**Background**

Order pickers in a warehouse lose much of their shift pushing loaded carts. The site wants a picking cart robot: a low driverless robot that carries a two-tier picking cart from picker to picker, leaves it where it is needed and collects another without help. The cart is part of the supply, and people must also be able to push it by hand.

**Goals**

- Carry 260 kg of goods: about 180 kg on the lower tray and 80 kg on the upper (1,750 and 800 N).
- Drive at 1.5 m/s alone and 1 m/s with a cart.
- Take up or set down a cart within 5 s, and keep it up with the power off.
- Hold two 600 x 400 mm totes on each tray; upper tray floor no higher than 1,150 mm when carried.
- With a cart, pass a 1,150 mm gangway and turn round in a 1,500 mm aisle.
- Work 8 hours on one charge.

**Constraints**

- Indoor concrete floor, 5 to 40 °C, slopes to 5%, steps to 5 mm, occasional spilt drinks.
- Robot and empty cart together at most 250 kg, for the goods lift.
- Carts are parked by hand, with their wheels pointing any way. The robot meets them to within 10 mm and 1 degree.
- The site's docks press two spring contacts on the robot's front, 135 and 173 mm above the floor and within 40 mm of its centre line. They give 20 A at up to 54.8 V.
- People walk in the same aisles: to be assessed to ISO 3691-4.
- 300 a year, as a middle-priced product. The maker is a metal fabrication and machine shop. Hard tools for large mouldings would not pay back, and welding is done by hand in simple jigs.

## Design

## What load and floor ask for

At the limits, robot, cart and goods weigh 250 + 260 = 510 kg, or 5,000 N. On a 5% slope with 2% rolling resistance they need 5,000 × 0.07 = 350 N. The lift raises goods, a cart of up to 45 kg and its own deck of about 28 kg: 333 × 9.81 = 3.3 kN. The drawn parts come to about 180 kg for the robot and 45 kg for the cart.

Turning in the aisle calls for two opposed drive wheels at mid-length, with castors at the corners.

## The three choices that shape it

| Question | Chosen | What loses, and why |
|---|---|---|
| Grip on an uneven floor | Rockers, each with a drive wheel and a front castor | Wheels fixed level with four castors hang free over a dip. Sprung wheels need about 1,750 N for a full-load step, but the empty robot weighs only about 1,770 N, so they would leave its castors almost unloaded. |
| Lift | Four cranks on two shafts | A scissor with 400 mm arms, folded to 40 mm, needs about ten times the load: 33 kN. Four screw jacks would do, but all four corners need a drive in step. |
| Cart's castors | King pins 427.5 mm from the middle | Under the tray's posts, at 375 mm, a castor sweeping 76 mm comes in to 299 mm. The robot's screw heads stand at 330 mm. |

## Keeping the drive wheels down

The rockers swing 2.5 degrees on one 25 mm axle, 155 mm ahead of the wheels. The chassis stands on this axle and the rear castors. Wheel load therefore rises with the cart's load: 35 to 40% of the total, about 1,850 N at 510 kg.

- **Slope:** 350 N × 0.08 m / 2 = 14 Nm a wheel. A 400 W servo with a 16:1 gearbox gives 1.27 × 16 × 0.94 = 19.1 Nm.
- **Speed:** 179 rpm on a 160 mm wheel is 1.5 m/s, and the motor turns at 2,860 of its 3,000 rpm.
- **Step:** the rear castors carry about 1,650 N. Climbing 5 mm from standstill on a 75 mm wheel takes 0.575 of that, plus 100 N of rolling: 1,050 N, or 42 Nm a wheel of the 48 Nm peak. It needs a friction of nearly 0.6. In reverse these castors trail the other way and carry more, so it takes about 47 Nm. A 15:1 gearbox would peak at 45 Nm and miss this by 2 Nm; the 16:1 gives 45 × 16 / 15 = 48 Nm, within its rating of 50 Nm. With 1 Nm to spare, that must be tested too; if torque or grip fails, the rear castors need larger wheels, and the rear shelf must rise to clear them.
- **Bearings:** about 930 N on a gearbox rated at 3.5 kN radial.
- **Axle:** 1,700 N a side at up to 48 mm from its boss is 82 Nm, or 53 MPa.

Each rocker is a 25 mm plate, so M8 screws pass down through its nose with 8 mm of steel on each side.

## Lifting 60 mm and staying there

The lowered deck passes 14 mm under a parked cart. The remaining 46 mm of stroke lifts the cart's wheels clear of the floor. A 30 mm crank throw gives this in half a turn.

The worst torque is at mid-stroke: 3.27 kN × 0.03 m = 98 Nm, or about 113 Nm with 15% friction. The worm gearbox is rated at 125 Nm. A third servo of the same type turns the cranks at 45 degrees a second through 400:1, so a stroke takes 4 s.

At the top the cranks are at dead centre; the worm and a spring brake back them up. An 08B chain drives the rear shaft. Half the torque on a 36.6 mm radius pulls 1.5 kN, against a breaking load near 18 kN.

The rollers keep the deck level. Four posts in short polymer bushes take side loads, and collars stop the deck from being pulled out.

## A cart to drive under

Polyethylene guide plates stand 700 mm apart and lead the 650 mm body in. The castors' circles stay 1.8 mm behind the plates' faces and 21.8 mm from the robot's screw heads. A docking error of 10 mm and 1 degree uses 15.7 mm of that.

The price is a wider stance. With 305 kg on only two castors, a foot sees 1,500 N × 16.3 mm on a strip 62 by 4 mm: 148 MPa, against 235 MPa yield.

## Seeing, stopping and power

Two safety scanners at opposite corners sweep 270 degrees each. A two-channel controller reads them, the stop buttons, bumpers, wheel speeds and a switch that confirms the deck is right down. Without that signal the robot keeps to 1 m/s and the cart's larger field. It brakes at 1.5 m/s², which takes 0.33 m from 1 m/s.

The 48 V, 30 Ah pack has 15 cells, to suit the dock's 54.8 V; a 16-cell pack must not be fitted. Copper bars at the dock's two heights take the charge.

## Materials and processes at 300 a year

| Pieces | Material | Process, and what it asks |
|---|---|---|
| Chassis plates | S235 | Laser-cut, tapped, welded; axle bosses reamed in line afterwards |
| Top frame, rockers | S235 | Laser-cut; rocker seats bored in one set-up |
| Deck | S235, DC01 skirt | Plates laser-cut, bars sawn, then welded; post pockets milled afterwards |
| Crank shafts, cranks, rocker hubs | C45 | Turned or milled; fits where bearings and keys sit |
| Tracks | 42CrMo4 | Milled, hardened, ground |
| Posts, rocker axle | Hardened shafting | Cut and turned; soft core tapped |
| Bearing blocks, guides, wheel hubs | 6061 aluminium | Milled or turned |
| End shells, liner, band | ABS | Vacuum formed; 3 degrees of draft, routed openings |
| Side covers | ABS | Routed, one hot bend |
| Treads | TPU | Moulded on the hubs |
| Cart frame | S235 tube | Sawn, welded |
| Cart trays | DC01 | Laser-cut, hemmed, bent |

Motors, gearboxes, chain, bearings, castors, battery, servo drives, computer and sensors are bought. The fuse, control and light boards are our own. The shells slide 0.8 mm each way under flanged steel sleeves, because ABS grows about 1 mm more than the chassis over 20 °C.

## Cables

Power runs in clips along the left wall and signals along the right. Motor cables hang in slack bows to the rockers. Rubber coamings round the cable slots, a foam seal, a felt wiper and four drains are meant to keep spills off the electrics.

## Building and servicing

The welded chassis gets its rockers, axle and drives first, then electronics and looms. The lift is built under the top frame and lowered in as a unit. Battery, covers and deck follow. The cart is built separately.

Top cover, end shells, side covers and deck each come off alone. The battery slides out to the left with the robot on the floor, once one side cover, its plugs and one cleat are off.

## Verdict on each target

| Target | Verdict |
|---|---|
| 260 kg | Lift: not shown. 113 of 125 Nm, a thin margin, assumes 15% friction and leaves out the latches. It must be measured with them; if it goes over, the worm gearbox must be larger. Trays and cart frame: to be tested under load |
| 1.5 and 1 m/s | Met: 2,860 and 1,910 of the motor's 3,000 rpm |
| 5% slope | Met: 14 of 19.1 Nm |
| 5 mm step | To be tested both ways from standstill at full load: 42 of 48 Nm forwards and 47 of 48 Nm in reverse, a thin margin, and grip on a dusty floor is doubtful |
| 5 s, held without power | Met: 4 s; dead centre, worm and brake |
| Totes; tray height | Met: 720 mm between posts, 937 mm inside the rims; 1,036 mm |
| 1,150 mm gangway | Met: 1,006 mm with castors turned out |
| 1,500 mm aisle | Met: 1,300 mm circle at the cart's rear corners |
| Docking error | Met: 6 mm left at the screw heads |
| 250 kg | 225 kg estimated, which leaves 25 kg for latches, reserve battery and further scanners; to be weighed with them |
| 8 hours | Not shown: 1,440 Wh allows 180 W on average. Electronics, lights and brakes take about 100 W, and full load at 1 m/s another 100 W at the wheels, so nonstop driving falls short. The site must give its share of driving; if that asks for more, the pack must grow. Then to be tested |
| Dock contacts | Met: bars centred at 135 and 173 mm, reaching 70 mm each side |
| Pushing by hand | To be tested: a full cart takes 60 N on the level, but 210 N up a 5% slope; the site must say whether one person pushes it there |
| 5 to 40 °C, spills | To be tested |
| ISO 3691-4 | Missed: the cart's legs shade parts of the scan, and the gangway leaves only 72 mm a side for the scanners' fields, and a turn in the aisle 100 mm. Further scanners must cover the shade, and people must be kept out of the gangway while the robot passes, and out of the aisle where it turns. The scanners' number, places and fields have to be worked out; then the whole is to be tested |
| Middle price | Not costed; parts and shop hours must be priced before release |

Besides the scanners' fields in the table, two more needs are missed. These weak spots can hurt someone and must go:

- Only friction holds the cart on its pad. An empty cart tips with 441 N × 188 / 677 = 122 N sideways at its upper rim. The deck needs latches that hold the cart down without power; their weight eats into the lift's margin. Where they grip the cart, how they let go within the 5 s and what they weigh have to be worked out.
- The wheel brakes can be released for pushing only while the battery gives current, so a dead robot can't be pushed off someone it has pinned. A small reserve battery must open them while the release button is held. Its size, its charging and its circuit to the brakes past the dead drives have to be worked out.

I accept this trade-off:

- Steps of 10 mm are beyond the drives.

The latches, the reserve battery and the further scanners are not in the model that follows. They hold up its release, and so does your way of keeping the gangway and turning places clear. Nor does it have larger rear castors, which wait for the step test.

design.py (build123d, millimetres) builds the pieces and their assembly, and ends with product, the parts list, where each made piece names the folder of its shop programs. Its other words: bodies: what moves as one, the first standing still; joins: how the copies of a body hold; joints: a tree, each at 0 in the pose drawn; stops: copies that meet at the end of a range; couples: gears, screws, belts and cables; followers: pushed along until they touch; rolls: how it runs on the floor; order: each copy with the way it comes from, and how far; show: about six seconds of the product at work; along: threaded on before the wire is fixed; carries: the load of its use; yearly: how many are made in a year; spec: the ratings, loads, sizes and flows of such a product; drives: what moves each axis; tools: tool points with their payload; unit: two parts of one bought reducer or screw; harnesses: wires and cables with their ends, holds and runs, cut to length; tolerances: datums, sizes and fits that matter, by piece. Part 1 of 4:

FILE: design.py
"""Warehouse picking robot: a differential-drive base with a crank-lifted deck, carrying a two-tier cart.

x runs across the robot, y along it with the front at -y, z up. The deck is drawn raised.
"""
import math

from build123d import *


# ---------------------------------------------------------------- skin
BODY_W, BODY_L, BODY_R = 650, 950, 120
CLEAR = 25  # under the belly
SKIN, DRAFT = 3, 3  # formed ABS: wall, and degrees that the walls lean
SLOPE = math.tan(math.radians(DRAFT))
SHELL_TOP, SHELL_EDGE = 216, 14
SEAM, SEAM_GAP = 330, 1  # between end shells and side covers
NOTCH_W, NOTCH_TOP = 374, 52  # for the bumpers
PANEL_HOLE = 6.6  # round an M5 screw: ABS grows 1 mm more than the chassis in 20 degrees
# The outside screws tighten on flanged steel sleeves, metal on metal; the shells slide in the gap under the flanges
SHELL_SLEEVE, SHELL_HOLE = dict(bore=5.3, shank=7, flange=12, lip=1, gap=0.2), 8.6
EYE_SLEEVE, EYE_SLEEVE_HOLE = dict(bore=3.2, shank=4.5, flange=7, lip=0.5, gap=0), 4.8
ROUTED_R = 4  # inside corners of routed openings
CHARGE_W, CHARGE_H, CHARGE_Z = 160, 64, 154
PANE_W, PANE_H, PANE_Z, PANE_LAP, PANE_T = 88, 47, 166, 6, 2
TYPE_PLATE_Z = 101
KICK_H, TRIM_T = 55, 1
EDGE_BREAK = 0.4  # cut metal edges that a hand meets are chamfered by this, or the piece is tumbled; they are drawn square
ARCH_L, ARCH_H, ARCH_RAMP = 180, 10, 25  # the relief in each flank's lower edge, at the drive wheel
END_SCREW_X, END_SCREW_Z, SIDE_SCREW_Z, SEAM_SCREW = 198, (38, 182), (40, 192), 14
WAIST_W, WAIST_L, WAIST_R, WAIST_SCAN_R = 490, 780, 25, 65
WAIST_Z, WAIST_EDGE, WAIST_GAP = 208, 7, 5
BAND_Z, BAND_TOP, BAND_EDGE = 280, 345, 10
BAND_FLOOR = BAND_Z + SKIN
BUTTON_Z, BUTTON_HOLE, STOP_X, POWER_X = 312, 22.25, 120, 127
EYE_X, EYE_HOLE, EYE_SCREW = -122, 16, 30  # colour camera
FACET_Y, FACET_Z, FACET_W, FACET_TILT = -463, 294, 116, 35  # the depth camera looks down through it
FACET_EDGE, FACET_SLOT = 6, (84, 8)
COVER_T, COVER_GAP, COVER_POST_L, COVER_POST_HOLE = 4, 1, 65, 13
COVER_SEAL_H = 3  # foam tape round the top cover, 1.5 thick when free
RELEASE_AT, DRAIN_AT = (235, 415), (100, 445)  # in the band's floor: the brake release and four drains
END_LIGHT, SIDE_LIGHT, LIGHT_W, LIGHT_X, LIGHT_Y, LIGHT_PLUG, LIGHT_HOLE = 380, 640, 14, 272, 417, 20, 16
DIFFUSER_W, DIFFUSER_H, DIFFUSER_T, DIFFUSER_LAP = 20, 7, 2, 3
SCAN_X, SCAN_Y, SCAN_RECESS = 258, 408, 92
SCAN_PASS = 300  # an end shell's top is open to here, so that it slides off past the scanner

# ---------------------------------------------------------------- chassis
PLATE, BELLY_T, SHELF_T, FRAME_T = 5, 6, 10, 8
STRIP_W, STRIP_T = 22, 8
FLOOR = CLEAR + BELLY_T
BAY = 280  # belly, each way from the middle
CHASSIS_X = BODY_W / 2 - SKIN - STRIP_T
SHELF_Z = 98
SHELF = SHELF_Z + SHELF_T
END_Y, END_W, END_Z = 460, 414, (28, 200)  # end plates' outer face, width, foot and top
WALL_X, WALL_Y, TOE_Y = 205, 315, 410  # side walls' inner face and ends
RAIL_W, RAIL_T = 30, 10
FRAME_TOP = BAND_Z - SKIN
FRAME_Z = FRAME_TOP - FRAME_T
HAND_HOLE, HAND_Y, HAND_Z, GUARD_LAP, GUARD_T = (100, 70), 216, 205, 6, 1.5
MOTOR_SLOT = 80
SCAN_TUBE, SCAN_TUBE_L, SCAN_TUBE_WALL, SCAN_TUBE_R, APRON_T = (100, 60), 38, 5, 10, 3
RISER = 20  # scanner brackets and radio stand so far over the shelves, clear of the rockers' castor pads
SCAN_Z = SHELF + RISER + SCAN_TUBE[1]
TAB_L, TAB_W, TAB_T = 40, 32, 8
CABLE_SLOT, CABLE_SLOT_AT = (56, 20), (60, 359)
COAMING_BORE, COAMING_WALL, COAMING_H = (52, 18), 5, 8  # keeps spills out of the cable slots
WING_WINDOW, WING_WINDOW_AT = (66, 60), (250, 120)  # for a rocker's nose in front, and the battery's leads behind
SWING_ROOM, BRIDGE_Y, BRIDGE_Z = 5, 428, (125, 148)  # round a rocker; the side wall's bridge over its castor pad

# ---------------------------------------------------------------- wheels
# Each rocker has a drive wheel at one end and a front castor at the other; the chassis stands on the rockers' axle and on the rear castors.
# So the drive wheels carry about two fifths of the weight: 850 N each with the full cart. In a stop at 1.5 m/s2 the rear castors stay down
# with the rated load up to 200 ahead of the trays' middle; with only the trays' front halves full they do so up to 2.1 m/s2.
TRACK, WHEEL_D, WHEEL_W, TREAD = 560, 160, 50, 8
AXLE_Z = WHEEL_D / 2
HUB_D, HUB_CUP, HUB_WEB, HUB_PILOT, HUB_PCD = WHEEL_D - 2 * TREAD, 124, (-3, 5), 28, 42
HUB_RIB_D, HUB_RIB_W = HUB_D + 4, 12  # knurled; it keys the tread
ROCKER_X, ROCKER_T, ROCKER_SWING = 235, 25, 2.5
PIVOT_Y, PIVOT_Z, BUFFER_Y = -155, 70, -240
ARM_TOP, NOSE_Y, NOSE_H, NOSE_BOLT_Y = 124, -372, 26, (-358, -330)
LEAD_NOTCH_W, LEAD_NOTCH_REACH = 25, 76  # in rocker and side wall: the motor's leads pass, bent at three diameters, as the drive goes in
GEAR_X = ROCKER_X + ROCKER_T / 2  # gearbox flange on the rocker
GEAR_SEAT, GEAR_PCD, GEAR_BOLT_START, GEAR_FLANGE, GEAR_BACK = 80, 93, 30, 8, 53
GEAR_NOSE = TRACK / 2 + HUB_WEB[0] - GEAR_X
WHEEL_RATIO, LIFT_RATIO = 16, 400
END_PLAY, RUN_FIT, BUSH_PRESS = 0.3, 0.04, 0.04  # bushes go into H7 seats on a sizing mandrel
PIVOT_D, PIVOT_BUSH_OD, PIVOT_BUSH_L, PIVOT_FLANGE_D, PIVOT_FLANGE = 25, 32, 25, 39, 3.5
BARREL_D, BARREL_SEAT, BARREL_L = 48, 44, 75  # the rocker's hub: its two bushes straddle the line from wheel to castor
BARREL_PRESS = 0.08  # H7/t7 in the rocker; the hub's bore is reamed through again once it is pressed in
BARREL_X = ROCKER_X - ROCKER_T / 2
PIVOT_END = BARREL_X + BARREL_L + PIVOT_FLANGE + END_PLAY
# The axle's two bosses are welded into the side walls; on the finished weldment they are faced to their distance and reamed in line.
BOSS_D, BOSS_L, BOSS_FLANGE_D, BOSS_SCREW = 36, 22, 44, 15
BOSS_FLANGE = BARREL_X - PIVOT_FLANGE - END_PLAY - WALL_X - PLATE
BUFFER_D, BUFFER_H = 20, 15
BUFFER_GAP = round((PIVOT_Y - BUFFER_Y + BUFFER_D / 2) * math.tan(math.radians(ROCKER_SWING)), 1)
BUMP_TAB_Z = ARM_TOP + BUFFER_GAP + BUFFER_H
SERVO_W, SERVO_PILOT, SERVO_PCD, SERVO_SHAFT = 60, 50, 70, 14  # the usual 60 mm servo flange
SERVO_FLANGE, SERVO_L, BRAKE_L, ENCODER_L, GLAND_H = 8, 80, 35, 25, 8
POWER_LEAD, ENCODER_LEAD = 70, 128  # behind the flange
CASTOR_X, CASTOR_Y = 220, 360
BASE_CASTOR = dict(wheel=75, tread=36, height=SHELF_Z, plate=(100, 80, 4), holes=(80, 60), trail=30, race=56)

# ---------------------------------------------------------------- deck
DECK_W, DECK_L, DECK_TOP, DECK_T, DECK_R, DECK_GAP = 432, 660, 435, 5, 5, 4
PAD_T, PAD_MARGIN = 3, 28
DECK_Z = DECK_TOP - PAD_T - DECK_T
SKIRT_H, SKIRT_T = 88, 2
SIGHT_D = 65  # the code camera sees 95 of the cart's underside through it
DECK_PANE_D = SIGHT_D + 2 * PANE_LAP

# ---------------------------------------------------------------- lift
THROW = 30
STROKE = 2 * THROW
CHAIN_PITCH, CHAIN_ROLLER, CHAIN_PLATE, TEETH, SPAN = 12.7, 8.51, 11.8, 18, 32  # ISO 606 08B-1; span in pitches
CHAIN_R = CHAIN_PITCH / 2 / math.sin(math.pi / TEETH)
CHAIN_X, SPROCKET_HUB, SPROCKET_SCREW = -90, 56, 14
SHAFT_Y, SHAFT_DROP = SPAN * CHAIN_PITCH / 2, 60
SHAFT_Z = FRAME_Z - SHAFT_DROP
SHAFT_D, JOURNAL_D, SLIP_FIT, PRESS_FIT = 30, 25, 0.03, 0.01  # k5 under the bearings
BEARING_OD, BEARING_W, BEARING_RING = 52, 15, 33.6  # 6205
BEARING_SEAT = BEARING_OD - 0.02  # N7
BLOCK_X, BLOCK_T, BLOCK_W, BLOCK_FOOT, BLOCK_BORE, BLOCK_BOLT = 119, 20, 90, 36, 45, 34
TAKE_UP, BLOCK_WASHER = 2, 1.6  # the rear blocks slide so far each way, to set the chain
CRANK_X, CRANK_T, CRANK_HUB, CRANK_NOSE = 154, 20, 52, 34
SHAFT_END, SHAFT_SHOULDER = CRANK_X + CRANK_T, BLOCK_X
KEY_W, KEY_H, KEY_DEPTH, KEY_PLAY = 8, 7, 4, 0.3  # DIN 6885 A
WORM_KEY, SPROCKET_KEY, SPROCKET_KEY_X = 50, 25, CHAIN_X + 11
DOG_D, DOG_L, DOG_SCREW_L, DOG_HOLE = 4, 3, 16, 4.2  # ISO 4028 M6 x 16: it keeps a crank on its shaft
ROLLER_D, ROLLER_W, ROLLER_STUD, STUD_L, STUD_THREAD = 35, 18, 16, 32.5, 17  # KR35: its plain h7 shank sits in an H7 bore
ROLLER_WASHER = 3  # sets the track 5 clear of the crank
RIB_X, RIB_T, RIB_H = SHAFT_END + ROLLER_WASHER + 1 + ROLLER_W / 2, 10, 45
TRACK_L, TRACK_W, TRACK_T, TRACK_BOLT, TRACK_SINK_D, TRACK_SINK = 100, 16, 12, 40, 10, 5.5
TRACK_Z = SHAFT_Z + THROW + ROLLER_D / 2
# The rollers keep the deck level. Each post has one short bush, in which it can lean 0.4 degrees without binding.
GUIDE_X, GUIDE_Y, GUIDE_H, GUIDE_BORE = 140, 280, 58, 22
BUSH_D, BUSH_OD, BUSH_L, BUSH_PLAY = 20, 26, 20, 0.14
GUIDE_D, GUIDE_FLANGE_D, GUIDE_FLANGE, GUIDE_SPIGOT, GUIDE_PCD = 40, 66, 8, 36, 53
BAR_W, BAR_T, BAR_HOLE, KEY_HOLE = 50, 12, 12, 25  # the posts find their place in the wide holes before they are screwed tight
BAR_POCKET, BAR_SEAT = (16, 30, 5.5), 5  # the posts' seats, milled in one set-up after welding
POST_FLATS, POST_FLAT_L, POST_TAP = 14, 6, 21  # the flats stand in the pocket, and hold the post against its screw
DECK_FLOAT = 2  # over top dead centre, until the collars stop it
POST_Z = FRAME_Z - DECK_FLOAT
POST_L = DECK_Z - BAR_T + BAR_SEAT - POST_Z
RING_GROOVE, RING_SLOT, RING_T = 19, 1.3, 1.2  # DIN 471
POST_DROP = 2  # with the lift down, an unscrewed post sinks so far, until its circlip lies on the bush
RING_Z = FRAME_TOP + GUIDE_H + POST_DROP + STROKE - POST_Z
COLLAR_D, COLLAR_H, COLLAR_RIM_D, COLLAR_RIM, COLLAR_SINK_D, COLLAR_SINK = 28, 22, 38, 6, 18, 11
WORM_DROP, WORM_FACE, STAGE_L, WORM_FOOT = 50, 70, 55, (56, 80)
SHOE_L, SHOE_W, SHOE_BOLT = 70, 20, 14
SHOE_H = round(SHAFT_DROP - CHAIN_R - CHAIN_PLATE / 2, 1)
SWITCH_X, SWITCH_L = -GUIDE_X + COLLAR_RIM_D / 2 + 2, 45  # end switches' faces
SWITCH_Z = [POST_Z - COLLAR_H + COLLAR_RIM / 2 - down for down in (0, STROKE)]
SAFE_SWITCH_L = 60  # the deck's safety switch, at the rear right post; it sees the collar's rim only in the lowest 5 of the stroke
BRACKET_X, BRACKET_T, STRAP_T = -102, 3, 2

# ---------------------------------------------------------------- electrics
BOARD_T, BOARD_LIFT, BOARD_EDGE = 1.6, 8, 5
FUSE_BOARD, FUSE_BOARD_AT = (150, 92), (-105, 348)
CONTROL_BOARD, CONTROL_BOARD_AT = (150, 92), (-95, -358)
BATTERY, BATTERY_PLAY = (450, 180, 100), 1  # it lies on the belly, in a gate of each side wall
BATTERY_Y = BAY - PLATE - BATTERY_PLAY - BATTERY[1] / 2
CLEAT_L, CLEAT_W, CLEAT_H, CLEAT_BOLT, FOAM_W, FOAM_T = 140, 30, 32, 50, 20, 4  # the foam is 6 thick when free
CONTACT_L, CONTACT_W, CONTACT_T, CONTACT_Z, CONTACT_BOLT = 140, 18, 6, 19, 58
INSULATOR_T, INSULATOR_WEB, INSULATOR_BOLT, INSULATOR_GAP, TERMINAL_L = 10, 6, 71, 2, 20
TERMINAL_FLATS, TERMINAL_NECK, TERMINAL_HOLE = 14, 10, 10.5  # a post's neck passes through the block and bears on the bar, metal on metal
BUMPER_L, BUMPER_H, BUMPER_D, BUMPER_Z, BUMPER_BOLT, BUMPER_LEAD, GROMMET_Y = 368, 22, 24, 39, 80, 120, 425
SHELL_LIFT = BODY_L / 2 - SKIN - END_Y  # standoffs on the end plates
DEPTH_CAMERA, CAMERA_BOLT, CAMERA_POST = (90, 25, 25), 22.5, 58
LOOM_Z, CLIP_D, CLIP_T, CLIP_ARM, CLIP_Y = 143, 15, 1.2, 16, (-220, -110, 0, 100, 200, 300)
TIE_W, TIE_H, TIE_Y = 19, 4.5, 292
SLOT_TIE_IN, SLOT_TIE_OUT = 17, 103  # at the ends of the top frame's cable slots, where they hold the cables off the cut edge
EAR, EAR_T = 6, 3  # mounting ears of bought boxes: hole from the box, thickness
COMPUTER, COMPUTER_AT = (140, 92, 42), (90, -352)
SAFETY, SAFETY_AT = (116, 66, 32), (108, 345)
CONVERTER, CONVERTER_AT = (96, 46, 24), [(-140, 424), (-18, 424)]
CONTACTOR, CONTACTOR_AT, CONTACTOR_STUD = (46, 40, 44), (2, 348), 12
CHOPPER, CHOPPER_AT, CHOPPER_LEAD_Y = (110, 60, 26), (-10, 385), 298  # under the rear shelf, which takes its heat
RADIO, RADIO_AT = (70, 54, 24), (-SCAN_X, -SCAN_Y)
INERTIAL, INERTIAL_AT = (34, 26, 14), (72, -420)
SPEAKER, SPEAKER_AT = (64, 36, 22), (-125, -430)
DRIVE, DRIVE_X, DRIVE_Z = (100, 68, 30), 125, 70  # a straight driver reaches the outer screws past the axle's bosses
CODE_CAMERA, LENS_D, LENS_HOLE = (40, 40, 28), 20, 38  # the hole leaves the ring light free
FLOOR_CAMERA_Y = -425  # on the front shelf, its lens 104 over the floor
# Mouth of each kind of socket: along the row, across, deep.
MOUTH = {"USB-A": (13, 6, 12), "USB-C": (9, 3.5, 7), "RJ45": (14, 13.5, 13), "SB50": (36, 16.5, 15), "XT60": (16, 8.6, 8), "XT30": (10.6, 5.6, 6),
         "JST XH 2": (8, 6, 5), "JST XH 3": (10, 6, 5), "JST XH 4": (13, 6, 5), "JST XH 6": (18, 6, 5), "Micro-Fit 2x2": (7.4, 7.4, 6),
         "Micro-Fit 2x3": (10.4, 7.4, 6), "Micro-Fit 2x4": (13.4, 7.4, 6), "Mini-Fit 2x1": (6, 10, 9), "Mini-Fit 2x3": (14.4, 10, 9)}
# Sockets on the lids of the bought boxes: kind, x, y.
COMPUTER_PORTS = {"supply": ("Mini-Fit 2x1", -54, -18), "radio": ("RJ45", -54, 18), "colour": ("USB-A", -27, -18), "link": ("JST XH 3", -27, 18),
                  "front depth": ("USB-A", 0, -18), "floor": ("USB-A", 0, 18), "front scanner": ("RJ45", 27, -18), "deck": ("USB-A", 27, 18),
                  "rear scanner": ("RJ45", 54, -18), "rear depth": ("USB-A", 54, 18)}
SAFETY_PORTS = {"coil": ("Micro-Fit 2x2", -45, -16), "deck": ("Micro-Fit 2x2", -27, -16), "rear scanner": ("Micro-Fit 2x4", -9, -16),
                "link": ("Micro-Fit 2x4", 9, -16), "speeds": ("Micro-Fit 2x4", 27, -16), "front bumper": ("JST XH 2", 45, -16),
                "rear stop": ("Micro-Fit 2x2", -44, 16), "buttons": ("Micro-Fit 2x2", -22, 16), "front stop": ("Micro-Fit 2x2", 0, 16),
                "rear bumper": ("JST XH 2", 22, 16), "front scanner": ("Micro-Fit 2x4", 44, 16)}
CONVERTER_PORTS = {"in": ("XT30", 32, 0), "out": ("Mini-Fit 2x1", -32, 0)}
BATTERY_PORTS = {"main": ("SB50", 34, 84), "charge": ("XT60", -6, 84), "data": ("JST XH 3", -30, 84), "wake": ("JST XH 4", -52, 84)}  # in its left end
DRIVE_PORTS = {"motor": ("Mini-Fit 2x3", 0, 20), "encoder": ("Micro-Fit 2x4", 0, -10)}
DRIVE_EDGE_PORTS = {"supply": ("XT30", 42, 0), "bus in": ("Micro-Fit 2x3", -24, 0), "bus out": ("Micro-Fit 2x3", -40, 0),
                    "speed": ("Micro-Fit 2x2", 8, 0)}
CONTACTOR_PORTS = {"coil": ("JST XH 4", 0, -14)}
CHOPPER_PORTS = {"bus": ("XT30", 0, 0)}
RADIO_PORTS = {"lan": ("RJ45", 20, 14)}
INERTIAL_PORTS = {"data": ("JST XH 4", 0, 0)}
SPEAKER_PORTS = {"in": ("JST XH 2", 24, 0)}

# ---------------------------------------------------------------- cart
CART_W, CART_L = 780, 950
CART_Y = 45  # where it lies on the deck
TUBE, TUBE_WALL, TUBE_R, BRACE_TUBE, HANDLE_D = 30, 1.5, 2.5, 20, 25
UPPER_Z, RIM_TOP, HANDLE_TOP, PLUG_T = 1005, 1112, 1222, 4
TRAY_T, LOWER_RIM, TRAY_INSET, TRAY_GAP = 1.2, 24, 1.5, 0.1
HEM_R, HEM_L = TRAY_T, 6  # each rim's cut edge is folded down inside, away from the picker's hands
UPPER_RIM = RIM_TOP - UPPER_Z - TUBE
POST_X, POST_Y = (CART_W - TUBE) / 2, (CART_L - TUBE) / 2
LEG_Y, LEG_L, BRACE_REACH = 280, 250, 35
BEARER_Y = (-285, -95, 95, 285)  # cross tubes, from the deck's middle: they take the pad's whole length
SIDE_RAIL_Z, GUIDE_BOLT_Z, GUIDE_PLATE_Z, GUIDE_PLATE_T = 370, 297, (285, 385), 10  # polyethylene, 25 off each flank of the robot
GUIDE_PLATE_L = 600
SLEEVE_D, SLEEVE_HOLE = 10, 10.2
RAIL_VENT_Y, RAIL_VENT = 180, 5  # in each side rail's outer face
# The feet are flush with the legs' inner faces, and reach out so far that the castors swivel all round behind the guide plates' faces
FOOT_W, FOOT_T, FOOT_VENT, GUSSET_REACH = 100, 4, 6, 25
FOOT_Z = DECK_TOP - LEG_L - FOOT_T
# Short trail and short pedal: wheel and brake stay within 76 of the king pin
CART_CASTOR = dict(wheel=100, tread=32, height=135, plate=(95, 65, 3), holes=(73, 45), trail=25, race=62)
FOOT_X = POST_X - TUBE / 2 + FOOT_W - CART_CASTOR["plate"][1] / 2  # the king pins
CART_LIFT = FOOT_Z - CART_CASTOR["height"]  # its wheels above the floor
TOUCH_DOWN = math.floor(math.degrees(math.acos(1 - CART_LIFT / THROW)))  # the cranks' turn from the top at which they meet it
CART_SWIVEL = (-90, -90, -90, -60)

# ---------------------------------------------------------------- ISO metric fasteners
# Screws and plain nuts that clamp only metal go on with medium thread locker, but for the electric terminals.
# It cracks ABS, so none goes near plastics: the screws of shells, band, cameras, boards, clips and acetal pieces have a dry polyamide patch
# (DIN 267-28). The M5 screws of shells and band take 2 Nm; the button nuts go on dry with 2 Nm, which puts 3 MPa on the band.
PITCH = {3: 0.5, 4: 0.7, 5: 0.8, 6: 1, 8: 1.25, 10: 1.5}
LOOSE = {3: 3.4, 4: 4.5, 5: 5.5, 6: 6.6, 8: 9, 10: 11, 16: 17}
CAP_HEAD = {3: (5.5, 2.5), 4: (7, 3), 5: (8.5, 4), 6: (10, 5), 8: (13, 6), 10: (16, 8)}  # head, key
BUTTON_HEAD = {3: (5.7, 2), 4: (7.6, 2.5), 5: (9.5, 3), 6: (10.5, 4), 8: (14, 5), 10: (17.5, 6)}
SUNK_HEAD = 2.24  # times the thread

UP, DOWN, LEFT, RIGHT, FRONT, REAR = (0, 0, 1), (0, 0, -1), (-1, 0, 0), (1, 0, 0), (0, -1, 0), (0, 1, 0)
SIDES = (-1, 1)  # left then right, or front then rear
STANDING = (Align.CENTER, Align.CENTER, Align.MIN)


def at(x=0, y=0, z=0, way=UP, across=None):
    """A place whose z points along way, and its x along across."""
    return Plane((x, y, z), across or (REAR if way[0] else RIGHT), way).location


def corners(x, y, z=0, way=UP):
    """Front left, front right, rear left, rear right."""
    return [at(i * x, j * y, z, way) for j in SIDES for i in SIDES]


def pair(x, y=0, z=0, way=UP):
    return [at(i * x, y, z, way) for i in SIDES]


def circle(pcd, count, z=0, start=0, way=UP):
    return [Rot(0, 0, start + 360 * k / count) * at(pcd / 2, 0, z, way) for k in range(count)]


def on(hosts, places):
    return [host * place for host in hosts for place in places]


def ears(size):
    return pair(size[0] / 2 + EAR, 0, EAR_T)


def on_band(x, end):
    """On the band's leaning wall, at the height of the buttons."""
    return at(x, end * (BODY_L / 2 - (BAND_TOP - BUTTON_Z) * SLOPE), BUTTON_Z, (0, end, -SLOPE))


# ---------------------------------------------------------------- places; a screw's is under its head, and gives the holes too
HERE = Location()
TWICE = [HERE, Rot(0, 0, 180)]
ENDS = [at(0, e * END_Y, 0, (0, e, 0), (-e, 0, 0)) for e in SIDES]  # on the end plates, y up
SHELL_POSTS = on(ENDS, [p for z in END_SCREW_Z for p in pair(END_SCREW_X, z)])
END_STRIPS = [Pos(s * (CHASSIS_X + STRIP_T), e * SEAM) * Rot(0, 0, s * e * DRAFT) * at(0, e * SEAM_SCREW, 0, (s, 0, 0), (0, s, 0)) for e in SIDES
              for s in SIDES]
SIDE_STRIPS = [at(s * (CHASSIS_X + STRIP_T), e * (SEAM - SEAM_SCREW), 0, (s, 0, 0), (0, s, 0)) for s in SIDES for e in SIDES]
FACE_SLEEVES = on(SHELL_POSTS, [at(z=SHELL_LIFT + SKIN)])
FLANK_SLEEVES = on(END_STRIPS, [at(0, z, SKIN) for z in SIDE_SCREW_Z])
SIDE_SLEEVES = on(SIDE_STRIPS, [at(0, SIDE_SCREW_Z[0], SKIN + TRIM_T), at(0, SIDE_SCREW_Z[1], SKIN)])
SHELL_SCREWS = on(FACE_SLEEVES + FLANK_SLEEVES + SIDE_SLEEVES, [at(z=SHELL_SLEEVE["gap"] + SHELL_SLEEVE["lip"])])
COVER_POSTS = corners(150, 362, FRAME_TOP) + corners(230, 160, FRAME_TOP)
COVER_SCREWS = on(COVER_POSTS, [at(z=COVER_POST_L + COVER_T)])
BAND_WASHERS = corners(186, 350, BAND_FLOOR) + pair(230, 0, BAND_FLOOR)
GUARDS = [at(s * (WALL_X + PLATE), y, HAND_Z, (s, 0, 0), (0, s, 0)) for s in SIDES for y in (-HAND_Y, 0, HAND_Y)]
GUARD_BOLTS = pair(HAND_HOLE[0] / 2 - 1, 1 - HAND_HOLE[1] / 2, GUARD_T)
RAIL_BOLTS = [at(0, y, RAIL_T + FRAME_T) for y in (-285, -110, 110, 285)]
RAILS = pair(WALL_X + RAIL_W / 2, 0, FRAME_Z - RAIL_T)
FRAME_SCREWS = on(RAILS, RAIL_BOLTS)
STOPS = [on_band(STOP_X, -1), on_band(0, 1)]
POWER_BUTTON, EYE = on_band(POWER_X, 1), on_band(EYE_X, -1)
RELEASE_BUTTON = at(*RELEASE_AT, BAND_Z, DOWN)
BUTTONS = STOPS + [POWER_BUTTON, RELEASE_BUTTON]
EYE_SLEEVES = on([EYE], pair(EYE_SCREW))
FACET = Pos(0, FACET_Y, FACET_Z) * Rot(90 + FACET_TILT, 0, 0)
CAMERA_PLATE = at(0, END_Y - PLATE - SHELL_LIFT, PANE_Z, REAR)
DEPTH_CAMERAS = [FACET * Pos(0, 2, -SKIN - 2 - DEPTH_CAMERA[2]), CAMERA_PLATE]  # the middle of each one's back
CAMERA_SCREWS = on(DEPTH_CAMERAS, pair(CAMERA_BOLT, 0, -STRAP_T, DOWN))
CAMERA_POSTS = pair(CAMERA_POST, END_Y - PLATE, PANE_Z, FRONT)
CAMERA_FOOT_SCREWS = pair(16, -368, BAND_FLOOR + STRAP_T)
END_LIGHTS = on(TWICE, [at(0, -LIGHT_Y, BAND_Z, DOWN)])
SIDE_LIGHTS = on(TWICE, [at(LIGHT_X, 0, BAND_Z, DOWN, REAR)])
LIGHT_PLUGS = on(END_LIGHTS, pair(END_LIGHT / 2 - LIGHT_PLUG)) + on(SIDE_LIGHTS, pair(SIDE_LIGHT / 2 - LIGHT_PLUG))
SCANNERS = on(TWICE, [Pos(SCAN_X, -SCAN_Y, SCAN_Z) * Rot(0, 0, 45)])  # each looks along its -y
SCANNER_BOLTS, SCANNER_FEET, APRON_POSTS = pair(18, 0, -SCAN_TUBE_WALL, DOWN), pair(32, 0, SHELF_Z - SCAN_Z, DOWN), pair(37)
INSULATOR = ENDS[0] * Pos(0, CHARGE_Z)
CONTACTS = [at(0, s * CONTACT_Z, INSULATOR_WEB) for s in SIDES]
CONTACT_BOLTS = pair(CONTACT_BOLT, 0, CONTACT_T)
INSULATOR_BOLTS = pair(INSULATOR_BOLT, 0, INSULATOR_T)
TERMINALS = on([INSULATOR], corners(CONTACT_BOLT, CONTACT_Z, 0, DOWN))
BUMPERS = [at(0, e * END_Y, BUMPER_Z, (0, e, 0)) for e in SIDES]
BUMPER_SCREWS = on(BUMPERS, pair(BUMPER_BOLT, 0, -PLATE, DOWN))
GROMMETS = [at(BUMPER_LEAD, e * GROMMET_Y, SHELF) for e in SIDES] + [at(CHOPPER_AT[0], CHOPPER_LEAD_Y, SHELF)]
CASTORS = on(corners(CASTOR_X, CASTOR_Y, SHELF_Z), [Rot(0, 0, -90)])
CASTOR_BOLTS = corners(*(h / 2 for h in BASE_CASTOR["holes"]), -BASE_CASTOR["plate"][2], DOWN)
CASTOR_SCREWS = on(CASTORS, CASTOR_BOLTS)
CASTOR_PADS = [at(s * CASTOR_X, -CASTOR_Y, SHELF - SHELF_T / 2, (0, 0, s), (s, 0, 0)) for s in SIDES]  # the left one is turned over
NOSE_SCREWS = [at(s * ROCKER_X, y, SHELF + NOSE_H) for s in SIDES for y in NOSE_BOLT_Y]

PIVOTS = [at(s * (WALL_X + PLATE), PIVOT_Y, PIVOT_Z, (s, 0, 0), UP) for s in SIDES]
PIVOT_ENDS, BARRELS = ([at(s * x, PIVOT_Y, PIVOT_Z, (s, 0, 0)) for s in SIDES] for x in (PIVOT_END, BARREL_X))
PIVOT_BUSHES = on(BARRELS, [at(way=DOWN), at(z=BARREL_L)])
GEARBOXES = [at(s * GEAR_X, 0, AXLE_Z, (s, 0, 0), FRONT) for s in SIDES]
GEAR_BOLTS = circle(GEAR_PCD, 6, GEAR_FLANGE, GEAR_BOLT_START)
WHEELS = on(GEARBOXES, [at(z=TRACK / 2 - GEAR_X)])
WHEEL_BOLTS = circle(HUB_PCD, 6, HUB_WEB[1])
WORM = at(0, -SHAFT_Y, SHAFT_Z)
SERVOS = on(GEARBOXES, [at(z=-GEAR_BACK)]) + [WORM * at(0, WORM_FACE + STAGE_L, -WORM_DROP, FRONT, DOWN)]
SERVO_BOLTS = circle(SERVO_PCD, 4, -SERVO_FLANGE, 45, DOWN)
DROOP_BUFFERS, BUMP_BUFFERS = pair(ROCKER_X, BUFFER_Y, FLOOR), pair(ROCKER_X, BUFFER_Y, BUMP_TAB_Z, DOWN)
DECK_BUFFERS = pair(RIB_X, 0, FRAME_TOP)

SHAFT_ENDS = [at(0, e * SHAFT_Y, SHAFT_Z, (s, 0, 0), UP) for e in SIDES for s in SIDES]  # z outward, x toward the roller
SHAFTS = SHAFT_ENDS[1::2]
BLOCKS, CRANKS = on(SHAFT_ENDS, [at(z=BLOCK_X)]), on(SHAFT_ENDS, [at(z=CRANK_X)])
ROLLERS = on(CRANKS, [at(THROW, 0, CRANK_T + ROLLER_WASHER)])
DOG_SEAT = at(0, (JOURNAL_D - SLIP_FIT) / 2, CRANK_T / 2, REAR)  # on the journal, under a crank
BLOCK_BOLTS = [at(SHAFT_DROP + FRAME_T, s * BLOCK_BOLT, BLOCK_T / 2, RIGHT) for s in SIDES]
WORM_BOLTS = corners(WORM_FOOT[0] / 2, WORM_FOOT[1] / 2, SHAFT_DROP)
WORM_SCREWS = on([WORM * Pos(0, 0, FRAME_T)], WORM_BOLTS)
GUIDES = corners(GUIDE_X, GUIDE_Y, FRAME_TOP)
GUIDE_BOLTS = circle(GUIDE_PCD, 3, GUIDE_FLANGE, 90)
TRACKS = on(corners(RIB_X, SHAFT_Y, TRACK_Z + TRACK_T), [at(way=DOWN, across=REAR)])
TRACK_BOLTS = pair(TRACK_BOLT, 0, TRACK_T - TRACK_SINK)
SHOE = at(CHAIN_X, 0, FRAME_Z, UP, REAR)
SHOE_BOLTS = pair(SHOE_BOLT, 0, FRAME_T)
SWITCH_BRACKETS = on(TWICE, [at(BRACKET_X, -GUIDE_Y, FRAME_Z)])
SWITCH_BOLTS = [at(20, y, FRAME_T) for y in (-8, 8)]
SWITCHES = [at(SWITCH_X, -GUIDE_Y, z, RIGHT) for z in SWITCH_Z]
SAFE_SWITCH = TWICE[1] * SWITCHES[1]
SWITCH_NUTS = [at(0, 0, BRACKET_X - SWITCH_X, DOWN), at(z=BRACKET_X + BRACKET_T - SWITCH_X)]

BOARDS = [at(*FUSE_BOARD_AT, SHELF + BOARD_LIFT), at(*CONTROL_BOARD_AT, SHELF + BOARD_LIFT)]
BOARD_POSTS = [b * p for b, size in zip(BOARDS, (FUSE_BOARD, CONTROL_BOARD))
               for p in corners(size[0] / 2 - BOARD_EDGE, size[1] / 2 - BOARD_EDGE, -BOARD_LIFT) + [at(z=-BOARD_LIFT)]]
BATTERY_PLACE = at(0, BATTERY_Y, FLOOR)
BATTERY_END = at(-BATTERY[0] / 2, way=LEFT, across=FRONT)  # y up
CLEATS = [at(s * (BATTERY[0] / 2 + FOAM_T), BATTERY_Y, FLOOR, UP, (s, 0, 0)) for s in SIDES]
CLEAT_BOLTS = [at(CLEAT_W - 10, e * CLEAT_BOLT, BRACKET_T) for e in SIDES]
COMPUTER_PLACE, SAFETY_PLACE, INERTIAL_PLACE, SPEAKER_PLACE = (at(*xy, SHELF) for xy in (COMPUTER_AT, SAFETY_AT, INERTIAL_AT, SPEAKER_AT))
CONTACTOR_PLACE, CHOPPER_PLACE = at(*CONTACTOR_AT, SHELF, UP, REAR), at(*CHOPPER_AT, SHELF_Z, DOWN)
RADIO_PLACE = at(*RADIO_AT, SHELF + RISER, UP, (1, -1, 0))
RADIO_POSTS = on([RADIO_PLACE * Pos(0, 0, -RISER - EAR_T)], ears(RADIO))
CONVERTERS = [at(*xy, SHELF) for xy in CONVERTER_AT]
AERIALS = [at(-20, y, RADIO[2]) for y in (-16, 16)]
DRIVES = [at(x, PLATE - BAY, DRIVE_Z, REAR, LEFT) for x in (-DRIVE_X, DRIVE_X, 0)]  # left wheel, right wheel, lift
DRIVE_EDGE = at(0, DRIVE[1] / 2, DRIVE[2] / 2, REAR)
CODE_CAMERAS = [at(0, FLOOR_CAMERA_Y, SHELF, UP, LEFT), at(0, 0, FRAME_Z, DOWN, FRONT)]
BOXES = [(COMPUTER_PLACE, COMPUTER), (SAFETY_PLACE, SAFETY), (INERTIAL_PLACE, INERTIAL), (SPEAKER_PLACE, SPEAKER), (CONTACTOR_PLACE, CONTACTOR),
         (RADIO_PLACE, RADIO), *((c, CONVERTER) for c in CONVERTERS), *((c, CODE_CAMERA) for c in CODE_CAMERAS), (CHOPPER_PLACE, CHOPPER)]
BOX_SCREWS = [place * ear for place, size in BOXES for ear in ears(size)]
DRIVE_SCREWS = on(DRIVES, ears(DRIVE))
CLIPS = [at(s * WALL_X, y, LOOM_Z, (-s, 0, 0), UP) for s in SIDES for y in CLIP_Y]
CLIP_SCREWS = on(CLIPS, [at(CLIP_ARM, 0, 2 * CLIP_T)])
TIE_HOSTS = {  # the cable runs along each mount's x
    "Side wall-1": {"left wall": at(-WALL_X, -TIE_Y, LOOM_Z, RIGHT), "left toe": at(-WALL_X, -368, BRIDGE_Z[0] + 13, RIGHT)},
    "Side wall-2": {"right wall": at(WALL_X, -TIE_Y, LOOM_Z, LEFT), "right toe": at(WALL_X, -368, BRIDGE_Z[0] + 13, LEFT)},
    "Rear shelf-1": {"rear shelf": at(105, 394, SHELF), "pack": at(-268, TIE_Y, SHELF, UP, REAR), "wake": at(-232, TIE_Y, SHELF, UP, REAR)},
    "Front shelf-1": {"left shelf": at(-110, -TIE_Y, SHELF), "mid shelf": at(-10, -TIE_Y, SHELF), "right shelf": at(110, -TIE_Y, SHELF),
                      "by computer": at(40, -TIE_Y - 3, SHELF)},
    "Belly-1": {"lift motor": at(-12, -130, FLOOR, UP, REAR), "lift encoder": at(-34, -110, FLOOR, UP, REAR)},
    "Top frame-1": {"roof 1": at(70, -150, FRAME_Z, DOWN, REAR), "roof 2": at(70, -255, FRAME_Z, DOWN, REAR),
                    "roof 3": at(-110, 335, FRAME_Z, DOWN), "roof 4": at(10, 335, FRAME_Z, DOWN), "roof 5": at(125, 335, FRAME_Z, DOWN),
                    "front stop": at(SLOT_TIE_OUT, -355, FRAME_Z, DOWN), "colour camera": at(-4, -359, FRAME_Z, DOWN),
                    "lights": at(-110, -362, FRAME_Z, DOWN), "radio": at(-110, -334, FRAME_Z, DOWN),
                    "rear stop": at(-SLOT_TIE_IN, 362, FRAME_Z, DOWN), "button": at(-SLOT_TIE_OUT, 362, FRAME_Z, DOWN)},
    "Band-1": {f"corner {n}": at(i * 221, j * 359, BAND_FLOOR, UP, (i, -j, 0)) for n, (i, j) in enumerate(((1, -1), (1, 1), (-1, 1)), 1)}
    | {"buttons": at(112, 390, BAND_FLOOR)}}
TIES = {name: place for mounts in TIE_HOSTS.values() for name, place in mounts.items()}

CART = Pos(0, CART_Y, 0)
FEET = on([CART], corners(FOOT_X, LEG_Y, FOOT_Z))
FOOT_BOLTS = corners(CART_CASTOR["holes"][1] / 2, CART_CASTOR["holes"][0] / 2, FOOT_T)
CART_FORKS = [foot * Rot(0, 0, turn) for foot, turn in zip(FEET, CART_SWIVEL)]
LEGS = [CART * at(s * POST_X, e * LEG_Y, FOOT_Z + FOOT_T, UP, (s, 0, 0)) for e in SIDES for s in SIDES]
GUSSETS = on(LEGS, [Pos((TUBE + GUSSET_REACH) / 2, 0, GUSSET_REACH / 2) * Rot(0, -45, 0)])
BRACES = on(LEGS, [Rot(0, 0, turn) * Pos((TUBE + BRACE_REACH) / 2, 0, LEG_L - BRACE_REACH / 2) * Rot(0, 45, 0) for turn in (-90, 90)])
GUIDE_PLATES = [CART * at(s * (POST_X - TUBE / 2), 0, 0, (-s, 0, 0), (0, -s, 0)) for s in SIDES]
GUIDE_PLATE_BOLTS = pair(LEG_Y, SIDE_RAIL_Z, GUIDE_PLATE_T) + pair(LEG_Y, GUIDE_BOLT_Z, GUIDE_PLATE_T) + [at(0, SIDE_RAIL_Z, GUIDE_PLATE_T)]


# ================================================================ features
def holes(places, d, depth=20, above=0):
    """Holes into the part in hand, from each place along its -z."""
    with Locations(*[place * Pos(0, 0, -depth) for place in places]):
        Cylinder(d / 2, depth + above, align=STANDING, mode=Mode.SUBTRACT)


def countersinks(places, thread, depth):
    """For ISO 10642 heads, flush."""
    with Locations(*places):
        CounterSinkHole(LOOSE[thread] / 2, SUNK_HEAD * thread / 2, depth, 90)


def rod(d, start, end, place=HERE, mode=Mode.ADD):
    with Locations(place * Pos(0, 0, start)):
        Cylinder(d / 2, end - start, align=STANDING, mode=mode)


def hexagon(flats, z=0):
    with BuildSketch(Plane.XY.offset(z)) as sketch:
        RegularPolygon(flats / 2, 6, major_radius=False)
    return sketch.sketch


def rounded(w, h, r, place=HERE):
    with BuildSketch(Plane(place)) as sketch:
        RectangleRounded(w, h, r)
    return sketch.sketch


def half_section(*points):
    """Of a round piece, from (diameter, z) corners."""
    with BuildSketch(Plane.XZ) as sketch:
        with BuildLine():
            Polyline(*[(d / 2, z) for d, z in points], close=True)
        make_face()
    return sketch.sketch


def folded(plane, points, t, radius):
    """The section of a bent sheet, from the corners of its middle line."""
    with BuildSketch(plane) as sketch:
        with BuildLine():
            FilletPolyline(*points, radius=radius + t / 2)
        trace(line_width=t)
    return sketch.sketch


# ================================================================ skin
def end_plan(inset, back):
    """The front end from above, from y = -back forward; its flanks taper by the draft."""
    nose = BODY_L / 2 - inset
    root, tip = (BODY_W / 2 - inset - (y - SEAM) * SLOPE for y in (back, nose))
    with BuildSketch() as plan:
        Polygon((-tip, -nose), (tip, -nose), (root, -back), (-root, -back), align=None)
        fillet(plan.vertices().group_by(Axis.Y)[0], BODY_R - inset)
    return plan.sketch


def end_skin(inset, back, bottom):
    with BuildPart() as skin:
        extrude(Pos(0, 0, bottom) * end_plan(inset, back), amount=2 * SHELL_TOP)
        split(bisect_by=Plane((0, -SEAM, SHELL_TOP - inset), RIGHT, (0, -SLOPE, 1)), keep=Keep.BOTTOM)
        fillet(skin.faces().sort_by(Axis.Z)[-1].edges().sort_by(Axis.Y)[:-1], SHELL_EDGE - inset)
    return skin.part


def waist_plan(grow, z=0):
    """Its corners are cut back further behind the two scanners."""
    with BuildSketch(Plane.XY.offset(z)) as plan:
        Rectangle(WAIST_W + 2 * grow, WAIST_L + 2 * grow)
        fillet([v for v in plan.vertices() if v.X * v.Y > 0], WAIST_R + grow)
        fillet([v for v in plan.vertices() if v.X * v.Y < 0], WAIST_SCAN_R + grow)
    return plan.sketch


def scanner_recess():
    return rounded(SCAN_RECESS, 140, 27, SCANNERS[0] * Pos(0, 36, -SCAN_Z))


def behind_scanner(edge, reach):
    with BuildSketch() as land:
        with Locations((WAIST_W / 2 + WAIST_GAP, -SEAM)):
            Rectangle(edge - WAIST_W / 2 - WAIST_GAP, 2 * reach, align=(Align.MIN, Align.CENTER))
    return land.sketch


def shelf_opening():
    """What an end shell's top leaves free for the waist and the scanner."""
    with BuildSketch() as opening:
        add([waist_plan(WAIST_GAP), scanner_recess(), Pos(-WAIST_GAP, 0) * behind_scanner(SCAN_PASS + WAIST_GAP, 62)])
    return opening.sketch


def face_openings(w, h, z):
    """The bumper's notch and a window, seen from the end."""
    with BuildSketch() as openings:
        RectangleRounded(NOTCH_W, 2 * NOTCH_TOP, ROUTED_R)
        with Locations((0, z)):
            RectangleRounded(w, h, ROUTED_R)
    return openings.sketch


def end_shell(*window):
    with BuildPart() as shell:
        add(end_skin(0, SEAM + SEAM_GAP / 2, CLEAR))
        add(end_skin(SKIN, SEAM - SKIN, 0), mode=Mode.SUBTRACT)
        extrude(shelf_opening(), amount=2 * SHELL_TOP, mode=Mode.SUBTRACT)
        extrude(ENDS[0] * face_openings(*window), amount=2 * SHELL_LIFT, mode=Mode.SUBTRACT)
        holes(FACE_SLEEVES + FLANK_SLEEVES, SHELL_HOLE, above=1)
    return shell.part


def make_front_shell():
    return end_shell(CHARGE_W, CHARGE_H, CHARGE_Z)


def make_rear_shell():
    return end_shell(PANE_W, PANE_H, PANE_Z)


def wheel_arch(plane):
    with BuildSketch(plane) as arch:
        half = [(ARCH_L / 2, CLEAR), (ARCH_L / 2 - ARCH_RAMP, CLEAR + ARCH_H)]
        Polygon(*half, *[(-y, z) for y, z in reversed(half)], align=None)
    return arch.sketch


def make_side_cover():
    x, z = (BODY_W - SKIN) / 2, SHELL_TOP - SKIN / 2
    with BuildPart() as cover:
        extrude(folded(Plane.XZ, [(x, CLEAR), (x, z), (WAIST_W / 2 + WAIST_GAP, z)], SKIN, SHELL_EDGE - SKIN), amount=SEAM - SEAM_GAP / 2, both=True)
        with BuildSketch(Plane.XY.offset(SHELL_TOP)) as tongue:  # fills the end shell's top behind the scanner
            add(behind_scanner(SCAN_PASS - SEAM_GAP, 47))
            add(scanner_recess(), mode=Mode.SUBTRACT)
            fillet(tongue.vertices().group_by(Axis.Y)[0], SKIN)
        extrude(amount=-SKIN)
        extrude(wheel_arch(Plane.YZ), amount=BODY_W, mode=Mode.SUBTRACT)
        holes(SIDE_SLEEVES, SHELL_HOLE)
    return cover.part


def make_kick_strip():
    with BuildPart() as strip:
        extrude(rounded(2 * (SEAM - SKIN), KICK_H, 2, Pos(0, CLEAR + KICK_H / 2)), amount=TRIM_T)
        extrude(wheel_arch(Plane.XY), amount=TRIM_T, mode=Mode.SUBTRACT)
        holes(pair(SEAM - SEAM_SCREW, SIDE_SCREW_Z[0], TRIM_T), SHELL_HOLE)
    return strip.part


def make_rear_window():
    with BuildPart() as pane:
        extrude(rounded(PANE_W + 2 * PANE_LAP, PANE_H + 2 * PANE_LAP, ROUTED_R), amount=PANE_T)
    return pane.part


def make_type_plate():
    with BuildPart() as plate:
        extrude(rounded(PANE_W, PANE_H, 2), amount=TRIM_T)
    return plate.part


def deck_opening():
    return rounded(DECK_W + 2 * DECK_GAP, DECK_L + 2 * DECK_GAP, DECK_R + DECK_GAP)


def floor_openings():
    """In the liner's top and the band's floor: for the deck's skirt and the cables."""
    with BuildSketch() as openings:
        add(deck_opening())
        with Locations(*corners(*CABLE_SLOT_AT)):
            SlotOverall(*CABLE_SLOT)
    return openings.sketch

def floor_holes():
    holes(BAND_WASHERS + CAMERA_FOOT_SCREWS, PANEL_HOLE, 10)
    holes(COVER_POSTS, COVER_POST_HOLE, 1, 2 * SKIN)


def waist_skin(inset, bottom):
    with BuildPart() as skin:
        loft([waist_plan((BAND_Z - z) * SLOPE - inset, z) for z in (bottom, BAND_Z - inset)], ruled=True)
        fillet(skin.edges().group_by(Axis.Z)[-1], WAIST_EDGE - inset)
    return skin.part


def make_waist_liner():
    with BuildPart() as liner:
        add(waist_skin(0, WAIST_Z))
        add(waist_skin(SKIN, WAIST_Z - SKIN), mode=Mode.SUBTRACT)
        extrude(floor_openings(), amount=BAND_TOP, mode=Mode.SUBTRACT)
        floor_holes()
    return liner.part


def band_skin(inset, top):
    sections = [(z, inset + (BAND_TOP - z) * SLOPE) for z in (BAND_Z + inset, top)]
    half = FACET_W / 2 + inset * math.tan(math.pi / 8)
    with BuildPart() as skin:
        loft([rounded(BODY_W - 2 * less, BODY_L - 2 * less, BODY_R - less, at(z=z)) for z, less in sections], ruled=True)
        fillet(skin.edges().group_by(Axis.Z)[0], BAND_EDGE - inset)
        with BuildSketch(Plane(FACET * Pos(0, 0, -inset) * Rot(90, 0, 0))):  # the facet, with ends at 45 degrees
            Polygon((-half, 0), (half, 0), (half + 20, 20), (-half - 20, 20), align=None)
        extrude(amount=40, both=True, mode=Mode.SUBTRACT)
        fillet(skin.edges(Select.NEW), FACET_EDGE - inset)
    return skin.part


def facet_slot():
    with BuildSketch() as slot:
        with Locations((0, FACET_Y - 1)):
            SlotOverall(*FACET_SLOT)
    return slot.sketch


def make_band():
    with BuildPart() as band:
        add(band_skin(0, BAND_TOP))
        add(band_skin(SKIN, BAND_TOP + SKIN), mode=Mode.SUBTRACT)
        extrude(floor_openings(), amount=BAND_TOP, mode=Mode.SUBTRACT)
        extrude(facet_slot(), amount=BAND_TOP, mode=Mode.SUBTRACT)
        floor_holes()
        holes(LIGHT_PLUGS, LIGHT_HOLE, 5)
        holes(corners(*DRAIN_AT, BAND_FLOOR), PANEL_HOLE)
        holes(BUTTONS, BUTTON_HOLE, 5, 1)
        holes([EYE], EYE_HOLE, 5, 1)
        holes(EYE_SLEEVES, EYE_SLEEVE_HOLE, 5, 1)
    return band.part


def cover_plan(less):
    return rounded(BODY_W - 2 * less, BODY_L - 2 * less, BODY_R - less, at(z=FRAME_TOP + COVER_POST_L))


def make_top_cover():
    with BuildPart() as cover:
        extrude(cover_plan(SKIN + COVER_GAP), amount=COVER_T)
        extrude(deck_opening(), amount=DECK_TOP, mode=Mode.SUBTRACT)
        holes(COVER_SCREWS, 7)
    return cover.part


def make_cover_seal():
    with BuildPart() as seal:
        extrude(cover_plan(SKIN), amount=COVER_SEAL_H)
        extrude(cover_plan(SKIN + COVER_GAP), amount=COVER_SEAL_H, mode=Mode.SUBTRACT)
    return seal.part


def make_deck_wiper():
    """On the top cover's inner edge; the deck's skirt slides past it."""
    with BuildPart() as wiper:
        extrude(deck_opening(), amount=COVER_T)
        extrude(rounded(DECK_W, DECK_L, DECK_R), amount=COVER_T, mode=Mode.SUBTRACT)
    return wiper.part


def make_slot_coaming():
    with BuildPart() as coaming:
        with BuildSketch():
            SlotOverall(*(size + 2 * COAMING_WALL for size in COAMING_BORE))
            SlotOverall(*COAMING_BORE, mode=Mode.SUBTRACT)
        extrude(amount=COAMING_H)
    return coaming.part


def light_board(length):
    with BuildPart() as board:
        Box(length, LIGHT_W, BOARD_T, align=STANDING)
    return board.part


def make_end_light_board():
    return light_board(END_LIGHT)


def make_side_light_board():
    return light_board(SIDE_LIGHT)


def diffuser_section():
    w, h, t = DIFFUSER_W / 2, DIFFUSER_H, DIFFUSER_T
    half = [(w - t - 1, h - t), (w - t, h - t - 1), (w - t, 0), (w, 0), (w, h - t), (w - t, h)]
    return half + [(-y, z) for y, z in reversed(half)]


def diffuser(length):
    with BuildPart() as channel:
        with BuildSketch(Plane.YZ):
            Polygon(*diffuser_section(), align=None)
        extrude(amount=length / 2 + DIFFUSER_LAP, both=True)
    return channel.part


def make_end_diffuser():
    return diffuser(END_LIGHT)


def make_side_diffuser():
    return diffuser(SIDE_LIGHT)


# ================================================================ chassis
def make_belly():
    with BuildPart() as belly:
        with BuildSketch(Plane.XY.offset(CLEAR)):
            Rectangle(2 * CHASSIS_X, 2 * BAY)
            with Locations(*pair(CHASSIS_X)):  # wheel wells
                RectangleRounded(2 * (CHASSIS_X - ROCKER_X + ROCKER_T / 2 + PLATE), WHEEL_D + 10, 10, mode=Mode.SUBTRACT)
        extrude(amount=BELLY_T)
        holes(DROOP_BUFFERS + on(CLEATS, CLEAT_BOLTS), 6)
    return belly.part


def make_bulkhead():
    """Its two wings brace the side walls."""
    wall, rail, top, wing = WALL_X + PLATE, WALL_X + RAIL_W, FRAME_Z - RAIL_T, WAIST_Z - SKIN
    half = [(CHASSIS_X, FLOOR), (CHASSIS_X, wing), (rail, wing), (rail, top), (wall, top), (wall, SHELF)]
    with BuildPart() as bulkhead:
        with BuildSketch(Plane.XZ.offset(BAY - PLATE)):
            Polygon(*half, *[(-x, z) for x, z in reversed(half)], align=None)
            with Locations(*pair(*WING_WINDOW_AT)):
                RectangleRounded(*WING_WINDOW, SWING_ROOM, mode=Mode.SUBTRACT)
        extrude(amount=PLATE)
        holes(DRIVE_SCREWS, 4)
    return bulkhead.part


def shelf(turn):
    """A cross plate with electrics on it."""
    with BuildPart() as plate:
        with BuildSketch(Plane(turn * at(z=SHELF_Z))):
            add(end_plan(SKIN + STRIP_T, BAY))
            Rectangle(2 * CHASSIS_X, 2 * (END_Y - PLATE), mode=Mode.INTERSECT)
        extrude(amount=SHELF_T)
        holes(on(SCANNERS, SCANNER_FEET), LOOSE[5])
        holes(BOX_SCREWS, 4)
        holes(BOARD_POSTS, 3)
        holes(GROMMETS, 16)
    return plate.part


def make_front_shelf():
    """With a well for each rocker's nose and castor pad."""
    length, width = (size + 2 * SWING_ROOM for size in BASE_CASTOR["plate"][:2])
    with BuildPart() as plate:
        add(shelf(TWICE[0]))
        with BuildSketch(Plane.XY.offset(SHELF_Z)):
            with Locations(*pair(CASTOR_X, -CASTOR_Y)):
                RectangleRounded(width, length, 10)
            with Locations(*pair(ROCKER_X, -BAY)):
                Rectangle(ROCKER_T + 2 * SWING_ROOM, length)
            with Locations((0, FLOOR_CAMERA_Y)):
                Circle(LENS_HOLE / 2)
        extrude(amount=SHELF_T, mode=Mode.SUBTRACT)
        holes(RADIO_POSTS, 4)
    return plate.part


def make_rear_shelf():
    with BuildPart() as plate:
        add(shelf(TWICE[1]))
        holes(CASTOR_SCREWS, 8)
    return plate.part


def make_floor_window():
    with BuildPart() as pane:
        rod(LENS_HOLE + 2 * PANE_LAP, 0, PANE_T)
    return pane.part


def lead_notch():
    """From the wheel's axis forward, seen from the side."""
    with BuildSketch() as notch:
        with Locations((-LEAD_NOTCH_REACH / 2, AXLE_Z)):
            SlotOverall(LEAD_NOTCH_REACH, LEAD_NOTCH_W)
    return notch.sketch


def make_side_wall():
    end, top, gate_y, gate_z = BAY - PLATE, FRAME_Z - RAIL_T, BATTERY_Y - BATTERY[1] / 2 - BATTERY_PLAY, FLOOR + BATTERY[2] + BATTERY_PLAY
    rear = [(gate_y, FLOOR), (gate_y, gate_z), (end, gate_z), (end, SHELF), (TOE_Y, SHELF), (TOE_Y, SHELF + 10), (WALL_Y, LOOM_Z + 15), (WALL_Y, top)]
    front = [(WALL_Y, top), (WALL_Y, LOOM_Z + 15), (TOE_Y, BRIDGE_Z[1]), (BRIDGE_Y, BRIDGE_Z[0]), (BRIDGE_Y, SHELF), (end, SHELF), (end, FLOOR)]
    with BuildPart() as wall:
        with BuildSketch(Plane.YZ.offset(WALL_X)) as outline:
            Polygon(*rear, *[(-y, z) for y, z in front], align=None)
            fillet(outline.vertices().filter_by_position(Axis.Y, gate_z, gate_z), 4)
            with Locations((-CASTOR_Y, SHELF)):
                RectangleRounded(BASE_CASTOR["plate"][0] + 2 * SWING_ROOM, 2 * (BRIDGE_Z[0] - SHELF), SWING_ROOM, mode=Mode.SUBTRACT)
            with Locations((0, AXLE_Z - 15)):  # the wheel's motor swings in here
                RectangleRounded(MOTOR_SLOT, 120, 10, mode=Mode.SUBTRACT)
            add(lead_notch(), mode=Mode.SUBTRACT)
            with Locations((-HAND_Y, HAND_Z), (0, HAND_Z), (HAND_Y, HAND_Z)):
                RectangleRounded(*HAND_HOLE, 20, mode=Mode.SUBTRACT)
        extrude(amount=PLATE)
        holes(PIVOTS, BOSS_D + END_PLAY)
        holes(CLIP_SCREWS + on(GUARDS, GUARD_BOLTS), 4)
    return wall.part


def make_lift_guard():
    """Over a side wall's hand hole."""
    with BuildPart() as guard:
        extrude(rounded(*(size + 2 * GUARD_LAP for size in HAND_HOLE), GUARD_LAP), amount=GUARD_T)
        holes(GUARD_BOLTS, LOOSE[4])
    return guard.part


def make_top_rail():
    with BuildPart() as rail:
        Box(RAIL_W, 2 * WALL_Y, RAIL_T, align=STANDING)
        holes(RAIL_BOLTS, 8)
    return rail.part


def make_stop_tab():
    with BuildPart() as lug:
        with BuildSketch() as outline:
            with Locations((WALL_X + PLATE - ROCKER_X + TAB_L / 2, 0)):
                Rectangle(TAB_L, TAB_W)
            fillet(outline.vertices().group_by(Axis.X)[-1], 12)
            Circle(6 / 2, mode=Mode.SUBTRACT)
        extrude(amount=TAB_T)
    return lug.part


def end_plate(end, window):
    with BuildPart() as plate:
        with BuildSketch(Plane(ENDS[end])):
            with Locations((0, sum(END_Z) / 2)):
                RectangleRounded(END_W, END_Z[1] - END_Z[0], 5)
            add(window, mode=Mode.SUBTRACT)
            with Locations(*pair(138, CHARGE_Z + 2)):  # hand holes
                RectangleRounded(84, 60, 15, mode=Mode.SUBTRACT)
            with Locations(*pair(95, 74)):
                SlotOverall(160, 30, mode=Mode.SUBTRACT)
        extrude(amount=-PLATE)
        holes(SHELL_POSTS + CAMERA_POSTS, 5)
        holes(on([INSULATOR], INSULATOR_BOLTS), 4)
        holes(BUMPER_SCREWS, LOOSE[4])
        holes(on(BUMPERS, [at(BUMPER_LEAD)]), 11)
    return plate.part


def make_front_plate():
    with BuildSketch() as clear_of_terminals:
        with Locations(*on([Pos(0, CHARGE_Z)], corners(CONTACT_BOLT, CONTACT_Z))):
            Circle(11)
    return end_plate(0, clear_of_terminals.sketch)


def make_rear_plate():
    return end_plate(1, rounded(DEPTH_CAMERA[0] + 6, DEPTH_CAMERA[1] + 6, 4, Pos(0, PANE_Z)))


def make_shell_strip():
    with BuildPart() as strip:
        extrude(rounded(STRIP_W, SIDE_SCREW_Z[1] - SIDE_SCREW_Z[0] + 16, 3, Pos(0, sum(SIDE_SCREW_Z) / 2)), amount=-STRIP_T)
        holes([at(0, z) for z in SIDE_SCREW_Z], 5)
    return strip.part
